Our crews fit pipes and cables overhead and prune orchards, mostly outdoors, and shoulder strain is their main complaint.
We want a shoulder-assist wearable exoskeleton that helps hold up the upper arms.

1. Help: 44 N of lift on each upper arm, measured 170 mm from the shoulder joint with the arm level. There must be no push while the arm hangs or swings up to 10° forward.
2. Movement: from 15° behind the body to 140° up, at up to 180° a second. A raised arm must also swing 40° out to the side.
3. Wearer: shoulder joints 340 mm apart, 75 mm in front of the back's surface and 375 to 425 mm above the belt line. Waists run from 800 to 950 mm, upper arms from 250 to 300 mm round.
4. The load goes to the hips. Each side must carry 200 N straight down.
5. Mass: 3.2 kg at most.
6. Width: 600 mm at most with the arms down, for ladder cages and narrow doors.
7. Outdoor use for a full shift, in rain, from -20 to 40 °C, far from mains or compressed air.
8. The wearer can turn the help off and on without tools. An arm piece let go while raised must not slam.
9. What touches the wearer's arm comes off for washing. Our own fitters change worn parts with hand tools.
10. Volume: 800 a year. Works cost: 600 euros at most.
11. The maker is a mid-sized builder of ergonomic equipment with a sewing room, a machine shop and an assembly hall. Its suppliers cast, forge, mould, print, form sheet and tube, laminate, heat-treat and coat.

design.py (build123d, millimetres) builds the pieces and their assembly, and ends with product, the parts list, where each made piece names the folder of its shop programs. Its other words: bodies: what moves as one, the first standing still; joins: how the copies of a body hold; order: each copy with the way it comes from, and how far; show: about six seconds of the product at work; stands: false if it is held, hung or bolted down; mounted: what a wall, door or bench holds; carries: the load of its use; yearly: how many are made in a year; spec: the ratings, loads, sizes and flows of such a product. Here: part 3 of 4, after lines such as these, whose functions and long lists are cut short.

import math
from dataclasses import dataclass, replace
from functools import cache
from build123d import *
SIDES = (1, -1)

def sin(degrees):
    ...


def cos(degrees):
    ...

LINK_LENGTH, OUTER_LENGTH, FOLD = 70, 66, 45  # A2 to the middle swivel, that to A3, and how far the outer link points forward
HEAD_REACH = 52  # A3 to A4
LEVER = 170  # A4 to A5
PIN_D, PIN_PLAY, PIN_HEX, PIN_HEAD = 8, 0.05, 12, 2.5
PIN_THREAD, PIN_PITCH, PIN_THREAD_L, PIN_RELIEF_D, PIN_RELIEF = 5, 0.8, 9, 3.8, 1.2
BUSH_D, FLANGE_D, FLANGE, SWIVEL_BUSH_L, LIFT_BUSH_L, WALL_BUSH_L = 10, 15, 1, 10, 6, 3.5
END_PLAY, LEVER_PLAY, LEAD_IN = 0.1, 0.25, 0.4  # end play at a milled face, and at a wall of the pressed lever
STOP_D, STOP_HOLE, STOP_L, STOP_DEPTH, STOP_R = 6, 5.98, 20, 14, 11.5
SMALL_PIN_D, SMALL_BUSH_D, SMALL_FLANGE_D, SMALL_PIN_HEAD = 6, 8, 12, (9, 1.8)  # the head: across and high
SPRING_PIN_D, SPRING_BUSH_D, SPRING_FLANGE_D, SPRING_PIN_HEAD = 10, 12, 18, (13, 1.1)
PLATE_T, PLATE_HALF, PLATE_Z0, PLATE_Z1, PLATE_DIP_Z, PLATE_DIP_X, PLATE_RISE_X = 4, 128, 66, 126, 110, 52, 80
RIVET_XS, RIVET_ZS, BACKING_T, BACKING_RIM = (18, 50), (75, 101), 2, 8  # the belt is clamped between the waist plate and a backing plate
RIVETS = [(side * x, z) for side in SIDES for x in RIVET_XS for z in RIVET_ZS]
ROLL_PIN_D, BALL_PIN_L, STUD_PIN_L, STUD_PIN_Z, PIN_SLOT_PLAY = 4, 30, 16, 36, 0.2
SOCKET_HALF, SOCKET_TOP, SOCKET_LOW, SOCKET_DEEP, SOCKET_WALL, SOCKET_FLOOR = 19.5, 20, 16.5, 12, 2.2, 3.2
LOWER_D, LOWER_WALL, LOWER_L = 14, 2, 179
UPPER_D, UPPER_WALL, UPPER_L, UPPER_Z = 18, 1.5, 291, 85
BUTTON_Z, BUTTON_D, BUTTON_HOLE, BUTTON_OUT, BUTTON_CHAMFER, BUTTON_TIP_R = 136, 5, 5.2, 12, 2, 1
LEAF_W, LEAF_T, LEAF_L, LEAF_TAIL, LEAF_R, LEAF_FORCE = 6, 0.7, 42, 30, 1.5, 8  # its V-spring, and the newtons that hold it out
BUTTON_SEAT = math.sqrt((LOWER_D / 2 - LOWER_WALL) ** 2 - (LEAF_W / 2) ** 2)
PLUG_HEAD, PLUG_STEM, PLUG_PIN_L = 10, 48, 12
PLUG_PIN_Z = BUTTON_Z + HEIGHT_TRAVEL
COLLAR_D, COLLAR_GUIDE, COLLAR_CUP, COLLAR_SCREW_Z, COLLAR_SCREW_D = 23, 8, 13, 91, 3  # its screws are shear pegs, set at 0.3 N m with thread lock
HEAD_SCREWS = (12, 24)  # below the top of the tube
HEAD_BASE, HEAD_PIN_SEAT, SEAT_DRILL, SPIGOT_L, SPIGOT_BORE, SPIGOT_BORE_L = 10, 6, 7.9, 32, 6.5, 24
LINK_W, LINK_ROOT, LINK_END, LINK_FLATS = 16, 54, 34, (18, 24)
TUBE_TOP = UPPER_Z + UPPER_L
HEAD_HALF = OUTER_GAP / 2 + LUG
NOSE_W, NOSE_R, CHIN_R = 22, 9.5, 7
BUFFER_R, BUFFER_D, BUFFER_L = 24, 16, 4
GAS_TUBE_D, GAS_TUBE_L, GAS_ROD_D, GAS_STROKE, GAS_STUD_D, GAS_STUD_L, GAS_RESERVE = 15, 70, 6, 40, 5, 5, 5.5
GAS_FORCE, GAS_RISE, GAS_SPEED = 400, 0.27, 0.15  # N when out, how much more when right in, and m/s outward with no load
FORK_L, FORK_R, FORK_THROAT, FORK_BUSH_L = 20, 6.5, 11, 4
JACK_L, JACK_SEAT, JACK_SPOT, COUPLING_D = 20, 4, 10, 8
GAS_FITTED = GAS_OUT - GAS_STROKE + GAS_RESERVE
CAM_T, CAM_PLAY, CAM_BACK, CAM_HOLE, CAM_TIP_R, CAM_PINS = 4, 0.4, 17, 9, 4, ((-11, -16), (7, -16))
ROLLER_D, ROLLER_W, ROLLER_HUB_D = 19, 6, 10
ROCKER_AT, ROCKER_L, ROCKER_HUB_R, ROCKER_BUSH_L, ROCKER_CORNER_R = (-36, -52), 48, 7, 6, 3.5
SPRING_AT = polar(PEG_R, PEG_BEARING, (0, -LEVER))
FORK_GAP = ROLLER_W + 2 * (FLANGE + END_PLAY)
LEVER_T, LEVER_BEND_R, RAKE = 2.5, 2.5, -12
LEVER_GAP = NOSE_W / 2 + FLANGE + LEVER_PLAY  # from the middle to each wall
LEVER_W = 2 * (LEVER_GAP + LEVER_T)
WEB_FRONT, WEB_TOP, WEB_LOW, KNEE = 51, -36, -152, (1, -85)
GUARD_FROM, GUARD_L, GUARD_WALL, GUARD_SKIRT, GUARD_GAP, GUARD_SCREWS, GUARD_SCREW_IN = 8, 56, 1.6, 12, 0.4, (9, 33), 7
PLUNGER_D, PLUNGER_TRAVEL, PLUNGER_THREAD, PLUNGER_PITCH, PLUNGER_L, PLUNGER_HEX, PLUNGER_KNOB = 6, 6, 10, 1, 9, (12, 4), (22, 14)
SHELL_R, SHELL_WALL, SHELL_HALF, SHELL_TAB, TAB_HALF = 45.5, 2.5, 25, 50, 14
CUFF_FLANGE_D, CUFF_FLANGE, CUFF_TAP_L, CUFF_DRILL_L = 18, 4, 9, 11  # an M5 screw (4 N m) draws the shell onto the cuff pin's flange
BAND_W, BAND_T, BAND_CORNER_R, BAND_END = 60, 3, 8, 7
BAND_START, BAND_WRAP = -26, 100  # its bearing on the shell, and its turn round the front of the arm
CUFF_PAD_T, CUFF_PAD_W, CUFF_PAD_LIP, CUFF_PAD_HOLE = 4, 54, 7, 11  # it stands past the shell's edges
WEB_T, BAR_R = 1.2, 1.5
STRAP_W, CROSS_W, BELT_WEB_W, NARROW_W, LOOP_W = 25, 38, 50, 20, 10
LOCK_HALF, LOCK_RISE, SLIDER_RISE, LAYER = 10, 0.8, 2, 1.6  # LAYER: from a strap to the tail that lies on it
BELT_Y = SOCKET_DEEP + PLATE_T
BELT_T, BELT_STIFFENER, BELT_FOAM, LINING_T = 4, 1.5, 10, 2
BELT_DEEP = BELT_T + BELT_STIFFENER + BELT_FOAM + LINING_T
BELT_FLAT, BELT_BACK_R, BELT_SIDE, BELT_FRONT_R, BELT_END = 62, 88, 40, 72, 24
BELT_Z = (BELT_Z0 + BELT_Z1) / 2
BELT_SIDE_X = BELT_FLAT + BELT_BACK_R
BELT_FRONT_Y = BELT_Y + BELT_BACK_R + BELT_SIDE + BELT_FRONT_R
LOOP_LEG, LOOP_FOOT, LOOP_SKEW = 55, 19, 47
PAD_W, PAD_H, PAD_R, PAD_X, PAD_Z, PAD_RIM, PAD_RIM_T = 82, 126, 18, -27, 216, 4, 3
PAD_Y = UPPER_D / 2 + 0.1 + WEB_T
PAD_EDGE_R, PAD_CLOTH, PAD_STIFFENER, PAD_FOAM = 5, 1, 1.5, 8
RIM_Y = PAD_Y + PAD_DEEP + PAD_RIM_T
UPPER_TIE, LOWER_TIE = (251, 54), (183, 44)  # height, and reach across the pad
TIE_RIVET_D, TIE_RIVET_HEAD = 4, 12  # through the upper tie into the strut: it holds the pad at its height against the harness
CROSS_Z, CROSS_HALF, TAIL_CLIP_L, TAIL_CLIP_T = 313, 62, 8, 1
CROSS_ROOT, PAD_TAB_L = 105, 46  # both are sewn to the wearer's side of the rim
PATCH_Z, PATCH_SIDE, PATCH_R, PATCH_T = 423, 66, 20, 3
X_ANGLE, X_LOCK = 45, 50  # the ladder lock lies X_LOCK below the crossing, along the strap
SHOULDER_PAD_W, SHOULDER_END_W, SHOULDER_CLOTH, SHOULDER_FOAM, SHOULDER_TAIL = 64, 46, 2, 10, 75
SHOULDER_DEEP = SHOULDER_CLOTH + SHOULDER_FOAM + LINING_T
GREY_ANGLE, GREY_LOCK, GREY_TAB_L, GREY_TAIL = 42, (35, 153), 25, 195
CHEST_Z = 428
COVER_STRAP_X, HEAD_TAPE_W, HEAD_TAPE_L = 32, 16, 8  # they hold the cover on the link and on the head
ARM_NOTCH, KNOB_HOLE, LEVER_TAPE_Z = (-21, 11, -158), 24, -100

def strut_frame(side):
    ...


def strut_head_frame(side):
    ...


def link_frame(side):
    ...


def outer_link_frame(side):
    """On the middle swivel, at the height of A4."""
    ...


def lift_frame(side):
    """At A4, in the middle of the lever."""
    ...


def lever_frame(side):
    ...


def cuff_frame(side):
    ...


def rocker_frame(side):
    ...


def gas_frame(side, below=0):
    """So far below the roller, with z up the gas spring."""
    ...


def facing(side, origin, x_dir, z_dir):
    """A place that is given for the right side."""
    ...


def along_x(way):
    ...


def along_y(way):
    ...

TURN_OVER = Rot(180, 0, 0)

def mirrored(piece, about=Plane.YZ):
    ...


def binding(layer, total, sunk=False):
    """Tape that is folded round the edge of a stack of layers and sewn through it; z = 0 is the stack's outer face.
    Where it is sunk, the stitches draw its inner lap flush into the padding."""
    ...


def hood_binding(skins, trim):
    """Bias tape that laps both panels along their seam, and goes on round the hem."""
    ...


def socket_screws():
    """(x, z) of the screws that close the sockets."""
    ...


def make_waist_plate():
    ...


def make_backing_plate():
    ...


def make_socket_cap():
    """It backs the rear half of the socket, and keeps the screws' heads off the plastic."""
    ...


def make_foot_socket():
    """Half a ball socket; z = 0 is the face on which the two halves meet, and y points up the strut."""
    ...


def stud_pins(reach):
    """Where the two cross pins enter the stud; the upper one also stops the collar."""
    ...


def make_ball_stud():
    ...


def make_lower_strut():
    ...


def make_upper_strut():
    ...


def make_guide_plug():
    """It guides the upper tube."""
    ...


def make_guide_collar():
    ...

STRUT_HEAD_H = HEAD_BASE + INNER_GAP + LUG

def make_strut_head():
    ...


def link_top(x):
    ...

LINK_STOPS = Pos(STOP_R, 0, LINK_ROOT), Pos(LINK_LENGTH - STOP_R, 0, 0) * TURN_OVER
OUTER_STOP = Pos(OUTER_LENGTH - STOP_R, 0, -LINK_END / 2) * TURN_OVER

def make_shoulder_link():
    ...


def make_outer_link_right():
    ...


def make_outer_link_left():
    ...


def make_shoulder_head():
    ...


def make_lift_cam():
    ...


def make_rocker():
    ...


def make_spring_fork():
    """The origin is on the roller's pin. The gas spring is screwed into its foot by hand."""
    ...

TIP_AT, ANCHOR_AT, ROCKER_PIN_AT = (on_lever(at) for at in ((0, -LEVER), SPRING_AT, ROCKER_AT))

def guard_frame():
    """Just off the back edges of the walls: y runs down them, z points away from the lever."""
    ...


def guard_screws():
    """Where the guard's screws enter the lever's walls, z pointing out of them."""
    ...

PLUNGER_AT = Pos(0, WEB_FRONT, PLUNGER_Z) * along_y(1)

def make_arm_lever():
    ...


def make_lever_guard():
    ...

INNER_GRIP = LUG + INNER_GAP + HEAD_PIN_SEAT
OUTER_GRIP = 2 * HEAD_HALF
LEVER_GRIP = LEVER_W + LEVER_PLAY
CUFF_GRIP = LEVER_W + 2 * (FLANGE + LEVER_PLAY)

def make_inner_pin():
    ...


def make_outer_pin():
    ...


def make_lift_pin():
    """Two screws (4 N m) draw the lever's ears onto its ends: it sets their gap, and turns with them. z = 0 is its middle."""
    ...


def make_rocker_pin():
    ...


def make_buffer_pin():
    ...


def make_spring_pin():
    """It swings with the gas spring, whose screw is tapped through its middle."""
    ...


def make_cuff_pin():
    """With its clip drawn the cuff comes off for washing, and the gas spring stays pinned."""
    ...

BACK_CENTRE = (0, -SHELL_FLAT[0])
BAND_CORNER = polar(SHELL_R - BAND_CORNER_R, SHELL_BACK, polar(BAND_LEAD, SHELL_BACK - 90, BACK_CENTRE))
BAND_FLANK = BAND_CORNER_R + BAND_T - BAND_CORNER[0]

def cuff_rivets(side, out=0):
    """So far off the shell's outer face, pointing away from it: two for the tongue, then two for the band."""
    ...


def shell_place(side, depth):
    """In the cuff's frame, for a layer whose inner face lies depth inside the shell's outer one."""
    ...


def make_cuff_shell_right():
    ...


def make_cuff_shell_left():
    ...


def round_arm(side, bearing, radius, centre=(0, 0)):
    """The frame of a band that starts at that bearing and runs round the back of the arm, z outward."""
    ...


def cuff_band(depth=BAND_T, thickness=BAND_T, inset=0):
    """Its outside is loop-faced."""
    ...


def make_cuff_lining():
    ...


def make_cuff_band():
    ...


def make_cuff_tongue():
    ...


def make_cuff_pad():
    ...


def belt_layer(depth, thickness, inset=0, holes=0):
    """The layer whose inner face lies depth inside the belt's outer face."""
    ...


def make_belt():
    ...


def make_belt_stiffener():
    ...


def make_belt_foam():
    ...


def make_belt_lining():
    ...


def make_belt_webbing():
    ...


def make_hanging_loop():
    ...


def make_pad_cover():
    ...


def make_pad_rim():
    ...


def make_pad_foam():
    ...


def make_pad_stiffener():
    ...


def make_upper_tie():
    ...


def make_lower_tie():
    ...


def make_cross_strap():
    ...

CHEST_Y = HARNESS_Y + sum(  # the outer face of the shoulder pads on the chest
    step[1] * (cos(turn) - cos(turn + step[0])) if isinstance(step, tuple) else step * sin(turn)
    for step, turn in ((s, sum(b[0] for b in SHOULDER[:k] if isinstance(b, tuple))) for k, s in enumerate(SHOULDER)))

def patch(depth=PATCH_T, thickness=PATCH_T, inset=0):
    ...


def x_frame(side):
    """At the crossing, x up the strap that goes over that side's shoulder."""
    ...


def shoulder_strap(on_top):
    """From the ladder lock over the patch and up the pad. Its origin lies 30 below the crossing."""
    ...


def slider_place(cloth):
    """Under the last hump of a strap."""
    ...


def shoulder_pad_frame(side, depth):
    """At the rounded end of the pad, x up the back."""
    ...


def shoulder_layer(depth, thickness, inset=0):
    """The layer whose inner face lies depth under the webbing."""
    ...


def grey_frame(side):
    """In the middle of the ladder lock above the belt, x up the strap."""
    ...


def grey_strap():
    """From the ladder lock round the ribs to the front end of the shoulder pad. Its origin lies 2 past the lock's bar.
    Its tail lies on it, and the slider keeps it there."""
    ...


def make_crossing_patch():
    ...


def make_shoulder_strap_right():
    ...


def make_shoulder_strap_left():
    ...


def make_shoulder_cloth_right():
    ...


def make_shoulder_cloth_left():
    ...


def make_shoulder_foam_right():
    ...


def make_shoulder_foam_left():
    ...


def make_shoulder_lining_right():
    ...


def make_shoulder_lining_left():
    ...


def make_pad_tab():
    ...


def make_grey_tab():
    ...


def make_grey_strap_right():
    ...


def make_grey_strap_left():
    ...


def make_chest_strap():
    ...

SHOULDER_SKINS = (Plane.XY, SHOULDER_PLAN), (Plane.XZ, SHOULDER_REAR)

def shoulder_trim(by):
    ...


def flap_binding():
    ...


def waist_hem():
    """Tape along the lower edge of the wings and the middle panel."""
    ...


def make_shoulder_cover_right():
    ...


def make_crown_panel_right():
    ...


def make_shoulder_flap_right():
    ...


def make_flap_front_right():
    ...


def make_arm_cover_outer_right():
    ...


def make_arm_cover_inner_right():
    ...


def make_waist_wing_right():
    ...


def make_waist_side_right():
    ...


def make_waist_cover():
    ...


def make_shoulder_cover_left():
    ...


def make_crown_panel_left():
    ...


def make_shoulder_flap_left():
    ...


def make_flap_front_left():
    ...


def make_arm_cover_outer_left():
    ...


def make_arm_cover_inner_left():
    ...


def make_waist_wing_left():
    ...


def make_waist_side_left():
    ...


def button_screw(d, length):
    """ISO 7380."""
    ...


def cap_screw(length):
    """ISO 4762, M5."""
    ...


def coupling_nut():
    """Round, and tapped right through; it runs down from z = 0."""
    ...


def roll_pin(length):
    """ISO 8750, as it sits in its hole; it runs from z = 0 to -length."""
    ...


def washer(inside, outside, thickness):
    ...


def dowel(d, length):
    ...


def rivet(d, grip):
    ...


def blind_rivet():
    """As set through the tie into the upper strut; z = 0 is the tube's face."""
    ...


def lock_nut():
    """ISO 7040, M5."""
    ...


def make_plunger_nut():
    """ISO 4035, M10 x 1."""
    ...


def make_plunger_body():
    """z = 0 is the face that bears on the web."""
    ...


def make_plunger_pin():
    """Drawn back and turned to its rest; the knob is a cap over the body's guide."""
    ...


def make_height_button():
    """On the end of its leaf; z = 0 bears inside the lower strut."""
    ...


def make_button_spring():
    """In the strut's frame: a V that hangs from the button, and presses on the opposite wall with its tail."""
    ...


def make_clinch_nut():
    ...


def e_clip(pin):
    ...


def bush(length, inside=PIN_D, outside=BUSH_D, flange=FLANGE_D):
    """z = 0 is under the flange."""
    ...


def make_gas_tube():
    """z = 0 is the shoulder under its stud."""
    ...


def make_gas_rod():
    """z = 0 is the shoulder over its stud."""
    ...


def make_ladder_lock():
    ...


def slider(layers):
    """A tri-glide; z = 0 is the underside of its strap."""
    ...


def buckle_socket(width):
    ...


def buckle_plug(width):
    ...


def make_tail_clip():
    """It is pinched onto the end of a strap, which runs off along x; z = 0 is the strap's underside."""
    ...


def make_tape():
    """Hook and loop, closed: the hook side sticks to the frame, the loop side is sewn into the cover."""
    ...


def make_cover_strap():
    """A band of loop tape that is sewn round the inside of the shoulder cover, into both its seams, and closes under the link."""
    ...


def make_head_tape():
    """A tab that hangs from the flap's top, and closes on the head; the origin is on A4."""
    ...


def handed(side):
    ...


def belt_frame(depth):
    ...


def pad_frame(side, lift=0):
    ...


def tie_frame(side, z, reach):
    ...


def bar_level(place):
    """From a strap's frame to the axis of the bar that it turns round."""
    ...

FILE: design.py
def loop_frame():
    """At the top of the hanging loop's right leg; the loop hangs in the middle, down to z = 0."""
    splay = 2 * LOOP_SKEW - 90
    place = facing(1, (0, BELT_Y, 0), (-sin(splay), 0, -cos(splay)), (0, -1, 0))
    size = (place * make_hanging_loop()).bounding_box()
    return Pos(-size.center().X, 0, -size.min.Z) * place


def on_pin(frame, side, way, x, at=(0, 0)):
    """On a pin across a frame, x from its middle toward the outside (1) or the arm (-1), z pointing that way."""
    return frame * Pos(side * way * x, *at) * along_x(side * way)


def both_ends(frame, side, x, at=(0, 0)):
    return [on_pin(frame, side, way, x, at) for way in (1, -1)]


def swivel_pins(side, z):
    """The middle swivel and A3, so far above A4."""
    return [outer_link_frame(side) * Pos(0, 0, z), lift_frame(side) * Pos(0, -HEAD_REACH, z)]


def swivel_bushes(side):
    """Above and below, at A2, the middle swivel and A3."""
    inner = [link_frame(side) * place for x in (0, LINK_LENGTH) for place in (Pos(x, 0, link_top(x)), Pos(x, 0, 0) * TURN_OVER)]
    return inner + [outer_link_frame(side) * Pos(OUTER_LENGTH, 0, 0) * turn * Pos(0, 0, LINK_END / 2) for turn in (Location(), TURN_OVER)]


def stop_pins(side):
    return [place * Pos(0, 0, -STOP_DEPTH) for place in (*(link_frame(side) * stop for stop in LINK_STOPS), outer_link_frame(side) * OUTER_STOP)]


def spring_pin(side):
    """Under its head, which lies toward the arm; y runs up the gas spring."""
    return gas_frame(side, GAS_FITTED) * facing(side, (-LEVER_W / 2, 0, 0), (0, -side, 0), (-1, 0, 0))


def cuff_pin(side, z=0):
    return on_pin(lift_frame(side), side, -1, CUFF_GRIP / 2 + z, (0, -LEVER))


def on_strut(side, y, z):
    """On a strut's back or front, z pointing away from it."""
    return strut_frame(side) * Pos(0, y, z) * along_y(math.copysign(1, y))


WASHER_T, RIVET_WASHER_T, RIVET_SQUEEZE, RIVET_SAG = 1, 0.8, 0.5, 0.1  # the sag of the shell under a rivet's head
BELT_GRIP = PLATE_T + BELT_T + BELT_STIFFENER + BACKING_T
TONGUE_GRIP, BAND_GRIP = (RIVET_SAG + SHELL_WALL + cloth - RIVET_SQUEEZE + RIVET_WASHER_T for cloth in (WEB_T, BAND_T))
ROD_END = GAS_FITTED - JACK_L + JACK_SEAT - GAS_STUD_L  # from the roller to the shoulder of the rod's stud

if __name__ == "__main__":
    m3x4, m3x5, m4x16, m5x8, m5x10, m5x35 = (button_screw(d, length) for d, length in ((3, 4), (3, 5), (4, 16), (5, 8), (5, 10), (5, 35)))
    clinch_nut, clip, foot_socket, tape, ladder_lock = make_clinch_nut(), e_clip(SMALL_PIN_D), make_foot_socket(), make_tape(), make_ladder_lock()
    swivel_bush, lift_bush, cuff_bush = (bush(length) for length in (SWIVEL_BUSH_L, LIFT_BUSH_L, WALL_BUSH_L))
    rocker_bush, fork_bush = (bush(length, SMALL_PIN_D, SMALL_BUSH_D, SMALL_FLANGE_D) for length in (ROCKER_BUSH_L, FORK_BUSH_L))
    cover_seam, flap_seam = hood_binding(SHOULDER_SKINS, shoulder_trim), flap_binding()
    shoulder_binding = binding(shoulder_layer, SHOULDER_DEEP)

    def pair(piece, place):
        """One copy on each side."""
        return [place(side) * piece for side in SIDES]

    def each(piece, places):
        """Several copies on each side."""
        return [place * piece for side in SIDES for place in places(side)]

    assembly = Compound(children=[
        belt_frame(BELT_T) * make_belt(),  # Belt-1
        belt_frame(BELT_T + BELT_STIFFENER) * make_belt_stiffener(),  # Belt stiffener-1
        belt_frame(BELT_T + BELT_STIFFENER + BELT_FOAM) * make_belt_foam(),  # Belt foam-1
        belt_frame(BELT_DEEP) * make_belt_lining(),  # Belt lining-1
        belt_frame(0) * binding(belt_layer, BELT_DEEP),  # Belt binding-1
        *pair(make_belt_webbing(), lambda s: facing(s, (BELT_SIDE_X, BELT_FRONT_Y - BELT_FRONT_R - 10, BELT_Z), (0, 1, 0), (1, 0, 0))),  # Belt webbing
        bar_level(Pos(0, BELT_FRONT_Y, BELT_Z) * along_y(1)) * buckle_socket(BELT_WEB_W),  # Belt buckle socket-1
        bar_level(Pos(0, BELT_FRONT_Y, BELT_Z) * along_y(1)) * buckle_plug(BELT_WEB_W),  # Belt buckle plug-1
        loop_frame() * make_hanging_loop(),  # Hanging loop-1
        Pos(0, BELT_Y, 0) * along_y(-1) * make_waist_plate(),  # Waist plate-1
        *[Pos(x, BELT_Y, z) * along_y(1) * clinch_nut for x, z in socket_screws()],  # Clinch nut
        *[Pos(x, SOCKET_DEEP, z) * along_y(-1) * rivet(4, BELT_GRIP) for x, z in RIVETS],  # Belt rivet
        Pos(0, SOCKET_DEEP + BELT_GRIP, 0) * along_y(-1) * make_backing_plate(),  # Backing plate-1
        *each(foot_socket, lambda s: [strut_frame(s) * Rot(0, 0, turn) * along_y(-1) for turn in (180, 0)]),  # Foot socket
        *pair(make_socket_cap(), lambda s: on_strut(s, -SOCKET_DEEP, 0)),  # Socket cap
        *[Pos(x, -SOCKET_DEEP - PLATE_T, z) * along_y(-1) * m5x35 for x, z in socket_screws()],  # Socket screw, thread lock
        make_waist_cover(),  # Waist cover-1
        make_waist_wing_right(),  # Waist wing right-1
        make_waist_wing_left(),  # Waist wing left-1
        make_waist_side_right(),  # Waist side right-1
        make_waist_side_left(),  # Waist side left-1
        waist_hem(),  # Waist hem-1
        *pair(tape, lambda s: facing(s, (BELT_SIDE_X, BELT_Y + BELT_BACK_R + 8, BELT_Z), (0, 1, 0), (1, 0, 0))),  # Waist tape

        *pair(make_ball_stud(), strut_frame),  # Ball stud
        *pair(roll_pin(BALL_PIN_L), lambda s: strut_frame(s) * Pos(BALL_PIN_L / 2, 0, 0) * along_x(1)),  # Ball pin
        *pair(make_lower_strut(), strut_frame),  # Lower strut
        *each(roll_pin(STUD_PIN_L), lambda s: [strut_frame(s) * place for place in stud_pins(STUD_PIN_L / 2)]),  # Stud pin
        *pair(make_guide_plug(), strut_frame),  # Guide plug
        *pair(roll_pin(PLUG_PIN_L), lambda s: on_strut(s, -PLUG_PIN_L / 2 - 0.5, PLUG_PIN_Z)),  # Plug pin
        *pair(make_height_button(), lambda s: on_strut(s, -BUTTON_SEAT, BUTTON_Z)),  # Height button
        *pair(make_button_spring(), strut_frame),  # Button spring
        *pair(make_upper_strut(), strut_frame),  # Upper strut
        *pair(make_guide_collar(), lambda s: strut_frame(s) * Pos(0, 0, UPPER_Z)),  # Guide collar
        *each(m3x4, lambda s: [on_strut(s, way * (COLLAR_D / 2 + 0.03), COLLAR_SCREW_Z) for way in (-1, 1)]),  # Collar screw, thread lock
        *pair(make_strut_head(), strut_head_frame),  # Strut head
        *each(m4x16, lambda s: [on_strut(s, UPPER_D / 2, TUBE_TOP - drop) for drop in HEAD_SCREWS]),  # Head screw, thread lock

        *pair(make_shoulder_link(), link_frame),  # Shoulder link
        outer_link_frame(1) * make_outer_link_right(),  # Outer link right-1
        outer_link_frame(-1) * make_outer_link_left(),  # Outer link left-1
        *each(swivel_bush, swivel_bushes),  # Swivel bush
        *each(dowel(STOP_D, STOP_L), stop_pins),  # Stop pin
        *pair(make_inner_pin(), lambda s: strut_frame(s) * Pos(0, 0, TUBE_TOP + STRUT_HEAD_H)),  # Inner pin
        *pair(make_shoulder_head(), lift_frame),  # Shoulder head
        *each(make_outer_pin(), lambda s: [place * TURN_OVER for place in swivel_pins(s, -HEAD_HALF)]),  # Outer pin
        *each(washer(5.3, 10, WASHER_T), lambda s: swivel_pins(s, HEAD_HALF)),  # Pivot washer
        *each(lock_nut(), lambda s: swivel_pins(s, HEAD_HALF + WASHER_T)),  # Lock nut
        *each(lift_bush, lambda s: both_ends(lift_frame(s), s, NOSE_W / 2)),  # Lift bush
        *each(washer(SMALL_PIN_D, BUFFER_D, BUFFER_L), lambda s: both_ends(lift_frame(s), s, NOSE_W / 2, (-BUFFER_R, 0))),  # Lift buffer

        *pair(make_buffer_pin(), lambda s: on_pin(lift_frame(s), s, 1, NOSE_W / 2 + BUFFER_L, (-BUFFER_R, 0))),  # Buffer pin
        *pair(clip, lambda s: on_pin(lift_frame(s), s, -1, NOSE_W / 2 + BUFFER_L + END_PLAY, (-BUFFER_R, 0)) * Rot(0, 0, 90)),  # Buffer clip
        *pair(make_lift_cam(), lambda s: lift_frame(s) * Plane.YZ.offset(-CAM_T / 2).location),  # Lift cam
        *each(roll_pin(NOSE_W), lambda s: [on_pin(lift_frame(s), s, 1, NOSE_W / 2, at) for at in CAM_PINS]),  # Cam pin

        *pair(make_arm_lever(), lever_frame),  # Arm lever
        *pair(make_lift_pin(), lambda s: on_pin(lever_frame(s), s, 1, 0)),  # Lift pin
        *each(m5x8, lambda s: both_ends(lever_frame(s), s, LEVER_W / 2)),  # Lift screw, thread lock
        *pair(make_rocker(), rocker_frame),  # Rocker
        *each(rocker_bush, lambda s: both_ends(rocker_frame(s), s, NOSE_W / 2)),  # Rocker bush
        *pair(make_rocker_pin(), lambda s: on_pin(rocker_frame(s), s, 1, LEVER_W / 2)),  # Rocker pin
        *pair(clip, lambda s: on_pin(rocker_frame(s), s, -1, LEVER_GRIP - LEVER_W / 2) * Rot(0, 0, 90)),  # Rocker clip
        *pair(dowel(STOP_D, NOSE_W), lambda s: on_pin(gas_frame(s), s, 1, -NOSE_W / 2)),  # Roller pin
        *pair(washer(SMALL_PIN_D, ROLLER_HUB_D, ROLLER_W), lambda s: on_pin(gas_frame(s), s, 1, -ROLLER_W / 2)),  # Roller hub
        *pair(washer(ROLLER_HUB_D + 0.1, ROLLER_D, ROLLER_W), lambda s: on_pin(gas_frame(s), s, 1, -ROLLER_W / 2)),  # Roller
        *pair(make_spring_fork(), gas_frame),  # Spring fork
        *each(fork_bush, lambda s: [place * TURN_OVER for place in both_ends(gas_frame(s), s, FORK_GAP / 2)]),  # Fork bush
        *pair(make_gas_tube(), lambda s: gas_frame(s, FORK_L)),  # Gas spring tube
        *pair(make_gas_rod(), lambda s: gas_frame(s, ROD_END)),  # Gas spring rod
        *pair(coupling_nut(), lambda s: gas_frame(s, ROD_END)),  # Coupling nut
        *pair(cap_screw(JACK_L), lambda s: gas_frame(s, GAS_FITTED + JACK_SEAT) * TURN_OVER),  # Spring screw, nylon patch
        *pair(make_spring_pin(), spring_pin),  # Spring pin
        *each(bush(WALL_BUSH_L, SPRING_PIN_D, SPRING_BUSH_D, SPRING_FLANGE_D), lambda s: [place * TURN_OVER for place in both_ends(lever_frame(s), s, LEVER_GAP, ANCHOR_AT)]),  # Spring bush
        *pair(e_clip(SPRING_PIN_D), lambda s: on_pin(lift_frame(s), s, 1, LEVER_GRIP - LEVER_W / 2, SPRING_AT) * Rot(0, 0, 90)),  # Spring clip
        *pair(make_plunger_body(), lambda s: lever_frame(s) * PLUNGER_AT),  # Plunger body
        *pair(make_plunger_pin(), lambda s: lever_frame(s) * PLUNGER_AT),  # Plunger pin
        *pair(make_plunger_nut(), lambda s: lever_frame(s) * PLUNGER_AT * Pos(0, 0, -LEVER_T) * TURN_OVER),  # Plunger nut, thread lock
        *pair(make_lever_guard(), lambda s: lever_frame(s) * guard_frame()),  # Lever guard
        *each(m3x5, lambda s: [lever_frame(s) * place * Pos(0, 0, GUARD_WALL + 0.15) for place in guard_screws()]),  # Guard screw, nylon patch

        *each(cuff_bush, lambda s: both_ends(lever_frame(s), s, LEVER_W / 2, TIP_AT)),  # Cuff bush
        *pair(make_cuff_pin(), cuff_pin),  # Cuff pin
        *pair(m5x10, lambda s: cuff_pin(s, CUFF_FLANGE + SHELL_WALL)),  # Cuff screw, thread lock
        *pair(e_clip(PIN_D), lambda s: on_pin(lift_frame(s), s, 1, CUFF_GRIP / 2, (0, -LEVER)) * Rot(0, 0, 90 + 90 * s)),  # Cuff clip
        cuff_frame(1) * shell_place(1, SHELL_WALL) * make_cuff_shell_right(),  # Cuff shell right-1
        cuff_frame(-1) * shell_place(-1, SHELL_WALL) * make_cuff_shell_left(),  # Cuff shell left-1
        *pair(make_cuff_band(), lambda s: round_arm(s, BAND_START, SHELL_R, BACK_CENTRE) * Pos(-BAND_END / 2, 0)),  # Cuff band
        *pair(binding(cuff_band, BAND_T, sunk=True), lambda s: round_arm(s, BAND_START, SHELL_R + BAND_T, BACK_CENTRE) * Pos(-BAND_END / 2, 0)),  # Cuff binding
        *pair(make_cuff_tongue(), lambda s: round_arm(s, 180, BAND_FLANK) * Pos(BAND_CORNER[1], 0)),  # Cuff tongue
        *pair(make_cuff_pad(), lambda s: cuff_frame(s) * shell_place(s, SHELL_WALL + CUFF_PAD_T)),  # Cuff pad
        *pair(make_cuff_lining(), lambda s: cuff_frame(s) * shell_place(s, SHELL_WALL + CUFF_PAD_T + PAD_CLOTH)),  # Cuff lining
        *each(washer(3.2, 9, RIVET_WASHER_T), lambda s: [cuff_frame(s) * place for place in cuff_rivets(s, WEB_T - RIVET_SQUEEZE)[:2] + cuff_rivets(s, BAND_T - RIVET_SQUEEZE)[2:]]),  # Rivet washer
        *each(rivet(3, TONGUE_GRIP), lambda s: [cuff_frame(s) * place for place in cuff_rivets(s, TONGUE_GRIP - SHELL_WALL - RIVET_SAG)[:2]]),  # Cuff rivet
        *each(rivet(3, BAND_GRIP), lambda s: [cuff_frame(s) * place for place in cuff_rivets(s, BAND_GRIP - SHELL_WALL - RIVET_SAG)[2:]]),  # Band rivet

        strut_frame(1) * make_shoulder_cover_right(),  # Shoulder cover right-1
        strut_frame(-1) * make_shoulder_cover_left(),  # Shoulder cover left-1
        strut_frame(1) * make_crown_panel_right(),  # Crown panel right-1
        strut_frame(-1) * make_crown_panel_left(),  # Crown panel left-1
        strut_frame(1) * cover_seam,  # Cover binding right-1
        strut_frame(-1) * mirrored(cover_seam),  # Cover binding left-1
        strut_frame(1) * make_shoulder_flap_right(),  # Shoulder flap right-1
        strut_frame(-1) * make_shoulder_flap_left(),  # Shoulder flap left-1
        strut_frame(1) * make_flap_front_right(),  # Flap front right-1
        strut_frame(-1) * make_flap_front_left(),  # Flap front left-1
        strut_frame(1) * flap_seam,  # Flap binding right-1
        strut_frame(-1) * mirrored(flap_seam),  # Flap binding left-1
        lift_frame(1) * make_arm_cover_outer_right(),  # Arm cover outer right-1
        lift_frame(-1) * make_arm_cover_outer_left(),  # Arm cover outer left-1
        lift_frame(1) * make_arm_cover_inner_right(),  # Arm cover inner right-1
        lift_frame(-1) * make_arm_cover_inner_left(),  # Arm cover inner left-1
        *pair(tape, lambda s: link_frame(s) * Pos(COVER_STRAP_X, 0, 0) * TURN_OVER * Rot(0, 0, 90)),  # Link tape
        *pair(make_cover_strap(), lambda s: strut_frame(s) * Rot(0, 0, 90 - 90 * s)),  # Cover tape
        *pair(make_head_tape(), lift_frame),  # Head tape
        *pair(tape, lambda s: lever_frame(s) * Pos(0, WEB_FRONT, LEVER_TAPE_Z) * along_y(1)),  # Lever tape

        *pair(make_pad_rim(), lambda s: pad_frame(s, -PAD_RIM_T)),  # Pad rim
        *pair(make_pad_foam(), pad_frame),  # Pad foam
        *pair(make_pad_stiffener(), lambda s: pad_frame(s, PAD_FOAM)),  # Pad stiffener
        *pair(make_pad_cover(), pad_frame),  # Pad cover
        *pair(make_upper_tie(), lambda s: tie_frame(s, *UPPER_TIE)),  # Upper tie
        *pair(blind_rivet(), lambda s: on_strut(s, -UPPER_D / 2, UPPER_TIE[0])),  # Tie rivet
        *pair(make_lower_tie(), lambda s: tie_frame(s, *LOWER_TIE)),  # Lower tie
        *pair(make_cross_strap(), lambda s: facing(s, (CROSS_ROOT, RIM_Y + WEB_T, CROSS_Z), (-1, 0, 0), (0, -1, 0))),  # Cross strap
        bar_level(Pos(0, RIM_Y + WEB_T, CROSS_Z) * along_y(-1)) * buckle_socket(CROSS_W),  # Cross buckle socket-1
        bar_level(Pos(0, RIM_Y + WEB_T, CROSS_Z) * along_y(-1)) * buckle_plug(CROSS_W),  # Cross buckle plug-1
        Pos(-CROSS_HALF, PAD_Y - TAIL_CLIP_T, CROSS_Z) * along_y(-1) * make_tail_clip(),  # Tail clip-1
        x_frame(1) * Pos(0, 0, -PATCH_T) * make_crossing_patch(),  # Crossing patch-1
        x_frame(1) * binding(patch, PATCH_T),  # Patch binding-1
        x_frame(1) * Pos(-30, 0) * make_shoulder_strap_right(),  # Shoulder strap right-1
        x_frame(-1) * Pos(-30, 0) * make_shoulder_strap_left(),  # Shoulder strap left-1
        *pair(ladder_lock, lambda s: bar_level(x_frame(-s) * Pos(-X_LOCK, 0))),  # Harness lock
        *pair(make_pad_tab(), lambda s: x_frame(-s) * Pos(-X_LOCK - LOCK_HALF - PAD_TAB_L, 0)),  # Pad tab
        shoulder_pad_frame(1, SHOULDER_CLOTH) * make_shoulder_cloth_right(),  # Shoulder cloth right-1
        shoulder_pad_frame(-1, SHOULDER_CLOTH) * make_shoulder_cloth_left(),  # Shoulder cloth left-1
        shoulder_pad_frame(1, SHOULDER_CLOTH + SHOULDER_FOAM) * make_shoulder_foam_right(),  # Shoulder foam right-1
        shoulder_pad_frame(-1, SHOULDER_CLOTH + SHOULDER_FOAM) * make_shoulder_foam_left(),  # Shoulder foam left-1
        shoulder_pad_frame(1, SHOULDER_DEEP) * make_shoulder_lining_right(),  # Shoulder lining right-1
        shoulder_pad_frame(-1, SHOULDER_DEEP) * make_shoulder_lining_left(),  # Shoulder lining left-1
        shoulder_pad_frame(1, 0) * shoulder_binding,  # Shoulder binding right-1
        shoulder_pad_frame(-1, 0) * mirrored(shoulder_binding, Plane.XZ),  # Shoulder binding left-1
        *pair(slider(1), lambda s: x_frame(s) * Pos(-30, 0) * slider_place(shoulder_strap(True) if s > 0 else shoulder_strap(False).other_hand())),  # Shoulder slider
        *pair(make_grey_tab(), lambda s: grey_frame(s) * Pos(-LOCK_HALF - GREY_TAB_L, 0)),  # Grey tab
        *pair(ladder_lock, lambda s: bar_level(grey_frame(s))),  # Waist lock
        grey_frame(1) * Pos(LOCK_HALF + 2, 0) * make_grey_strap_right(),  # Grey strap right-1
        grey_frame(-1) * Pos(LOCK_HALF + 2, 0) * make_grey_strap_left(),  # Grey strap left-1
        *pair(slider(2), lambda s: grey_frame(s) * Pos(LOCK_HALF + 2, 0) * slider_place(grey_strap() if s > 0 else grey_strap().other_hand())),  # Side slider
        *pair(make_chest_strap(), lambda s: facing(s, (98, CHEST_Y, CHEST_Z), (-1, 0, 0), (0, 1, 0))),  # Chest strap
        bar_level(Pos(0, CHEST_Y, CHEST_Z) * along_y(1)) * buckle_socket(NARROW_W),  # Chest buckle socket-1
        bar_level(Pos(0, CHEST_Y, CHEST_Z) * along_y(1)) * buckle_plug(NARROW_W),  # Chest buckle plug-1
    ])


def made(material, finish, *names, **more):
    return {name: {"folder": name.lower().replace(" ", "_"), "material": material, "finish": finish, **more} for name in names}


def both_hands(*names):
    return [f"{name} {handed(side)}" for name in names for side in SIDES]


def bought(what, *names, **more):
    return {name: {"bought": what, **more} for name in names}


def thread(male, d, pitch, start, end):
    return {"male": male, "d": d, "pitch": pitch, "from": list(start), "to": list(end)}


BLACK_CLOTH, BLACK_WEB, BLACK_PLASTIC, BLACK_METAL = "#16191c fabric", "#0d0f11 fabric", "#1c1e20 plastic", "#15171a anodised"
GAS_SPRING = f"gas spring {GAS_ROD_D}/{GAS_TUBE_D}, stroke {GAS_STROKE}, {GAS_FORCE} N, M{GAS_STUD_D} studs, {GAS_SPEED} m/s, no end damping, for any position"
SNAP_BUTTON = f"snap button {BUTTON_D} mm with a tapered nose, on a stainless V-spring, {LEAF_FORCE} N, for a bore of {LOWER_D - 2 * LOWER_WALL}"
TRACK_ROLLER = f"sealed track roller LR606, {SMALL_PIN_D} x {ROLLER_D} x {ROLLER_W}"
PLUNGER = f"stainless indexing plunger with rest position, hardened pin {PLUNGER_D}, M{PLUNGER_THREAD} x {PLUNGER_PITCH}, spring 6 to 15 N"
SOCKET_SCREW, COLLAR_SCREW, HEAD_SCREW, LIFT_SCREW, CUFF_SCREW = (f"{name} screw, thread lock" for name in ("Socket", "Collar", "Head", "Lift", "Cuff"))
GUARD_SCREW, SPRING_SCREW, PLUNGER_NUT = "Guard screw, nylon patch", "Spring screw, nylon patch", "Plunger nut, thread lock"
PIECES = {
    **made("fabric", BLACK_CLOTH, "Belt", "Belt lining", "Waist cover", "Cuff band", "Cuff lining", "Crossing patch", "Pad rim",
           *both_hands("Waist wing", "Waist side", "Shoulder cover", "Crown panel", "Shoulder flap", "Flap front", "Arm cover outer", "Arm cover inner",
                       "Shoulder cloth", "Shoulder lining")),
    **made("fabric", "#2c353d fabric", "Pad cover"),
    **made("fabric", BLACK_WEB, "Belt webbing", "Hanging loop", "Cuff tongue", "Upper tie", "Lower tie", "Cross strap", "Pad tab", "Chest strap", *both_hands("Shoulder strap")),
    **made("fabric", "#6c7a82 fabric", "Grey tab", *both_hands("Grey strap")),
    **made("foam", "#202326 foam", "Belt foam", "Pad foam", "Cuff pad", *both_hands("Shoulder foam")),
    **made("PP", BLACK_PLASTIC, "Belt stiffener", flexible=True),
    **made("PP", BLACK_PLASTIC, "Pad stiffener"),
    **made("ABS", BLACK_PLASTIC, "Lever guard"),
    **made("PA6-GF30", BLACK_PLASTIC, "Foot socket"),
    **made("acetal (POM)", BLACK_PLASTIC, "Guide plug", "Guide collar"),
    **made("aluminium 5052-H32", "aluminium", "Arm lever"),
    **made("aluminium 6061-T6", BLACK_METAL, "Lower strut", "Upper strut", *both_hands("Cuff shell")),
    **made("aluminium 6061-T6", "aluminium", "Waist plate", "Backing plate", "Socket cap", "Strut head", "Shoulder link"),
    **made("aluminium 7075-T6", "aluminium", "Shoulder head", "Rocker", "Spring fork", *both_hands("Outer link")),
    **made("stainless steel 303", "stainless steel", "Ball stud"),
    **made("stainless steel 420", "stainless steel", "Lift cam", "Inner pin", "Outer pin", "Lift pin", "Rocker pin", "Buffer pin", "Spring pin", "Cuff pin"),
    **{name: {"bought": what, "finish": "stainless steel"} for name, what in (
        ("Clinch nut", "CLINCH M5"), (SOCKET_SCREW, "ISO7380 M5x35"), (COLLAR_SCREW, "ISO7380 M3x4"), (HEAD_SCREW, "ISO7380 M4x16"), (LIFT_SCREW, "ISO7380 M5x8"),
        (GUARD_SCREW, "ISO7380 M3x5"), (CUFF_SCREW, "ISO7380 M5x10"), (SPRING_SCREW, "ISO4762 M5x20"), ("Pivot washer", "ISO7089 M5"), ("Lock nut", "ISO7040 M5"),
        (PLUNGER_NUT, "ISO4035 M10x1"), ("Rocker clip", "DIN6799 5"), ("Buffer clip", "DIN6799 5"), ("Spring clip", "DIN6799 8"), ("Cuff clip", "DIN6799 6"))},
    **{name: {"bought": what, "material": "stainless steel", "finish": "stainless steel", "grams": grams} for name, what, grams in (
        ("Ball pin", f"coiled spring pin ISO 8750, {ROLL_PIN_D} x {BALL_PIN_L}", 1.7), ("Stud pin", f"coiled spring pin ISO 8750, {ROLL_PIN_D} x {STUD_PIN_L}", 0.9),
        ("Plug pin", f"coiled spring pin ISO 8750, {ROLL_PIN_D} x {PLUG_PIN_L}", 0.7), ("Cam pin", f"coiled spring pin ISO 8750, {ROLL_PIN_D} x {NOSE_W}", 1.3),
        ("Stop pin", f"hardened dowel pin ISO 8734, {STOP_D} m6 x {STOP_L}", 4.4), ("Roller pin", f"hardened dowel pin ISO 8734, {STOP_D} m6 x {NOSE_W}", 4.8),
        ("Rivet washer", "large washer ISO 7093, 3.2 x 9 x 0.8", 0.35), ("Coupling nut", f"round coupling nut M{GAS_STUD_D}, {COUPLING_D} x {2 * GAS_STUD_L}", 2.7),
        ("Height button", SNAP_BUTTON, 1.2), ("Plunger body", PLUNGER, 10))},
    **bought(SNAP_BUTTON, "Button spring", material="stainless spring steel 301", finish="stainless steel", grams=2.4, flexible=True),
    **bought(PLUNGER, "Plunger pin", material="stainless steel", finish=BLACK_PLASTIC, grams=10),
    **{name: {"bought": TRACK_ROLLER, "material": "bearing steel 100Cr6", "finish": "steel", "grams": grams} for name, grams in (("Roller hub", 2.4), ("Roller", 8.6))},
    **bought(f"RIVET 4x{BELT_GRIP:g}", "Belt rivet", finish="aluminium"),
    **bought(f"RIVET 3x{TONGUE_GRIP:g}", "Cuff rivet", finish=BLACK_METAL),
    **bought(f"RIVET 3x{BAND_GRIP:g}", "Band rivet", finish=BLACK_METAL),
    **bought(f"blind rivet {TIE_RIVET_D} x 8 with a large flange of {TIE_RIVET_HEAD}", "Tie rivet", material="aluminium", finish=BLACK_METAL, grams=0.6, set=True),
    **{name: {"bought": "flanged polymer plain bush {} x {} x {}".format(*sizes), "material": "PA6", "finish": "#4a4d50 plastic", "grams": grams} for name, sizes, grams in (
        ("Swivel bush", (PIN_D, BUSH_D, SWIVEL_BUSH_L), 0.6), ("Lift bush", (PIN_D, BUSH_D, LIFT_BUSH_L), 0.4), ("Cuff bush", (PIN_D, BUSH_D, WALL_BUSH_L), 0.3),
        ("Rocker bush", (SMALL_PIN_D, SMALL_BUSH_D, ROCKER_BUSH_L), 0.3), ("Fork bush", (SMALL_PIN_D, SMALL_BUSH_D, FORK_BUSH_L), 0.2),
        ("Spring bush", (SPRING_PIN_D, SPRING_BUSH_D, WALL_BUSH_L), 0.4))},
    **bought(f"polyurethane buffer ring {BUFFER_D} x {SMALL_PIN_D} x {BUFFER_L}, 95 Shore A", "Lift buffer", material="TPU", finish="#c8892b rubber", grams=0.8),
    **bought(GAS_SPRING, "Gas spring tube", material="steel", finish="black paint", grams=48),
    **bought(GAS_SPRING, "Gas spring rod", material="steel", finish="chrome", grams=22),
    **bought("hook-and-loop tape 20 mm, self-adhesive hook side", "Waist tape", "Link tape", "Lever tape", material="fabric", finish=BLACK_WEB, grams=0.4),
    **bought("hook-and-loop tape 20 mm, sew-on", "Cover tape", material="fabric", finish=BLACK_WEB, grams=1.2),
    **bought("hook-and-loop tape 16 mm, self-adhesive hook side", "Head tape", material="fabric", finish=BLACK_WEB, grams=0.3),
    **{name: {"bought": f"bias tape {width} mm", "material": "fabric", "finish": BLACK_WEB, "grams": grams} for names, width, grams in (
        (both_hands("Cover binding"), 30, 6), (both_hands("Flap binding"), 30, 3), (["Waist hem"], 12, 2)) for name in names},
    **{name: {"bought": f"woven binding tape {width} mm", "material": "fabric", "finish": BLACK_WEB, "grams": grams} for name, width, grams in (
        ("Belt binding", 30, 16), ("Shoulder binding right", 25, 6), ("Shoulder binding left", 25, 6), ("Cuff binding", 15, 3), ("Patch binding", 15, 1))},
    **bought(f"webbing end clip {CROSS_W} mm", "Tail clip", material="acetal (POM)", finish="#2a2e32 plastic", grams=1),
    **bought("ladder lock 25 mm", "Harness lock", "Waist lock", material="acetal (POM)", finish="#2a2e32 plastic", grams=3),
    **bought("tri-glide slider 25 mm", "Side slider", material="acetal (POM)", finish="#2a2e32 plastic", grams=2),
    **bought("tri-glide slider 25 mm", "Shoulder slider", material="acetal (POM)", finish="#8b979d plastic", grams=2),
    **{f"{name} buckle {half}": {"bought": f"side-release buckle {width} mm, both halves adjustable", "material": "acetal (POM)", "finish": "#2a2e32 plastic", "grams": grams}
       for name, width, grams in (("Belt", BELT_WEB_W, 16), ("Cross", CROSS_W, 9), ("Chest", NARROW_W, 3)) for half in ("socket", "plug")},
}
for pin, grip in (("Inner pin", INNER_GRIP), ("Outer pin", OUTER_GRIP)):
    PIECES[pin]["threads"] = [thread(True, PIN_THREAD, PIN_PITCH, (0, 0, -grip - PIN_RELIEF), (0, 0, -grip - PIN_THREAD_L))]
PIECES["Strut head"]["threads"] = [thread(False, PIN_THREAD, PIN_PITCH, (0, 0, HEAD_BASE - HEAD_PIN_SEAT), (0, 0, SPIGOT_BORE_L - SPIGOT_L))]
for name, male, start, end in (("Gas spring tube", True, 0, GAS_STUD_L), ("Gas spring rod", True, 0, -GAS_STUD_L), ("Spring fork", False, -FORK_L, -FORK_THROAT),
                               ("Coupling nut", False, 0, -2 * GAS_STUD_L)):
    PIECES[name]["threads"] = [thread(male, GAS_STUD_D, PIN_PITCH, (0, 0, start), (0, 0, end))]
PIECES["Plunger body"]["threads"] = [thread(True, PLUNGER_THREAD, PLUNGER_PITCH, (0, 0, 0), (0, 0, -PLUNGER_L))]
EACH_SIDE = {SOCKET_SCREW: 4, "Clinch nut": 4, "Swivel bush": 6, "Stop pin": 3, GUARD_SCREW: 4, "Rivet washer": 4, **dict.fromkeys((
    "Foot socket", "Stud pin", COLLAR_SCREW, HEAD_SCREW, "Outer pin", "Pivot washer", "Lock nut", "Lift bush", LIFT_SCREW, "Lift buffer", "Cam pin", "Rocker bush", "Fork bush",
    "Spring bush", "Cuff bush", "Cuff rivet", "Band rivet"), 2)}


def copies(side, *names):
    """That side's copies of the pieces; (name, k) is the k-th of them alone."""
    out = []
    for name, k in (n if isinstance(n, tuple) else (n, None) for n in names):
        count = EACH_SIDE.get(name, 1)
        mine = [f"{name}-{i + 1 + count * (side < 0)}" for i in range(count)] if name in PIECES else [f"{name} {handed(side)}-1"]
        out += mine if k is None else [mine[k]]
    return out


def spot(place):
    return [round(v, 4) for v in place.position]


def way(place, x=0, y=0, z=0):
    return [round(v, 6) for v in ((place * Pos(x, y, z)).position - place.position).normalized()]


def put(names, direction, travel, **more):
    return {"put": names, "from": direction, "travel": travel, **more}


def laid_in(names, how="threaded"):
    return [{"put": [name], "in_place": how} for name in names]
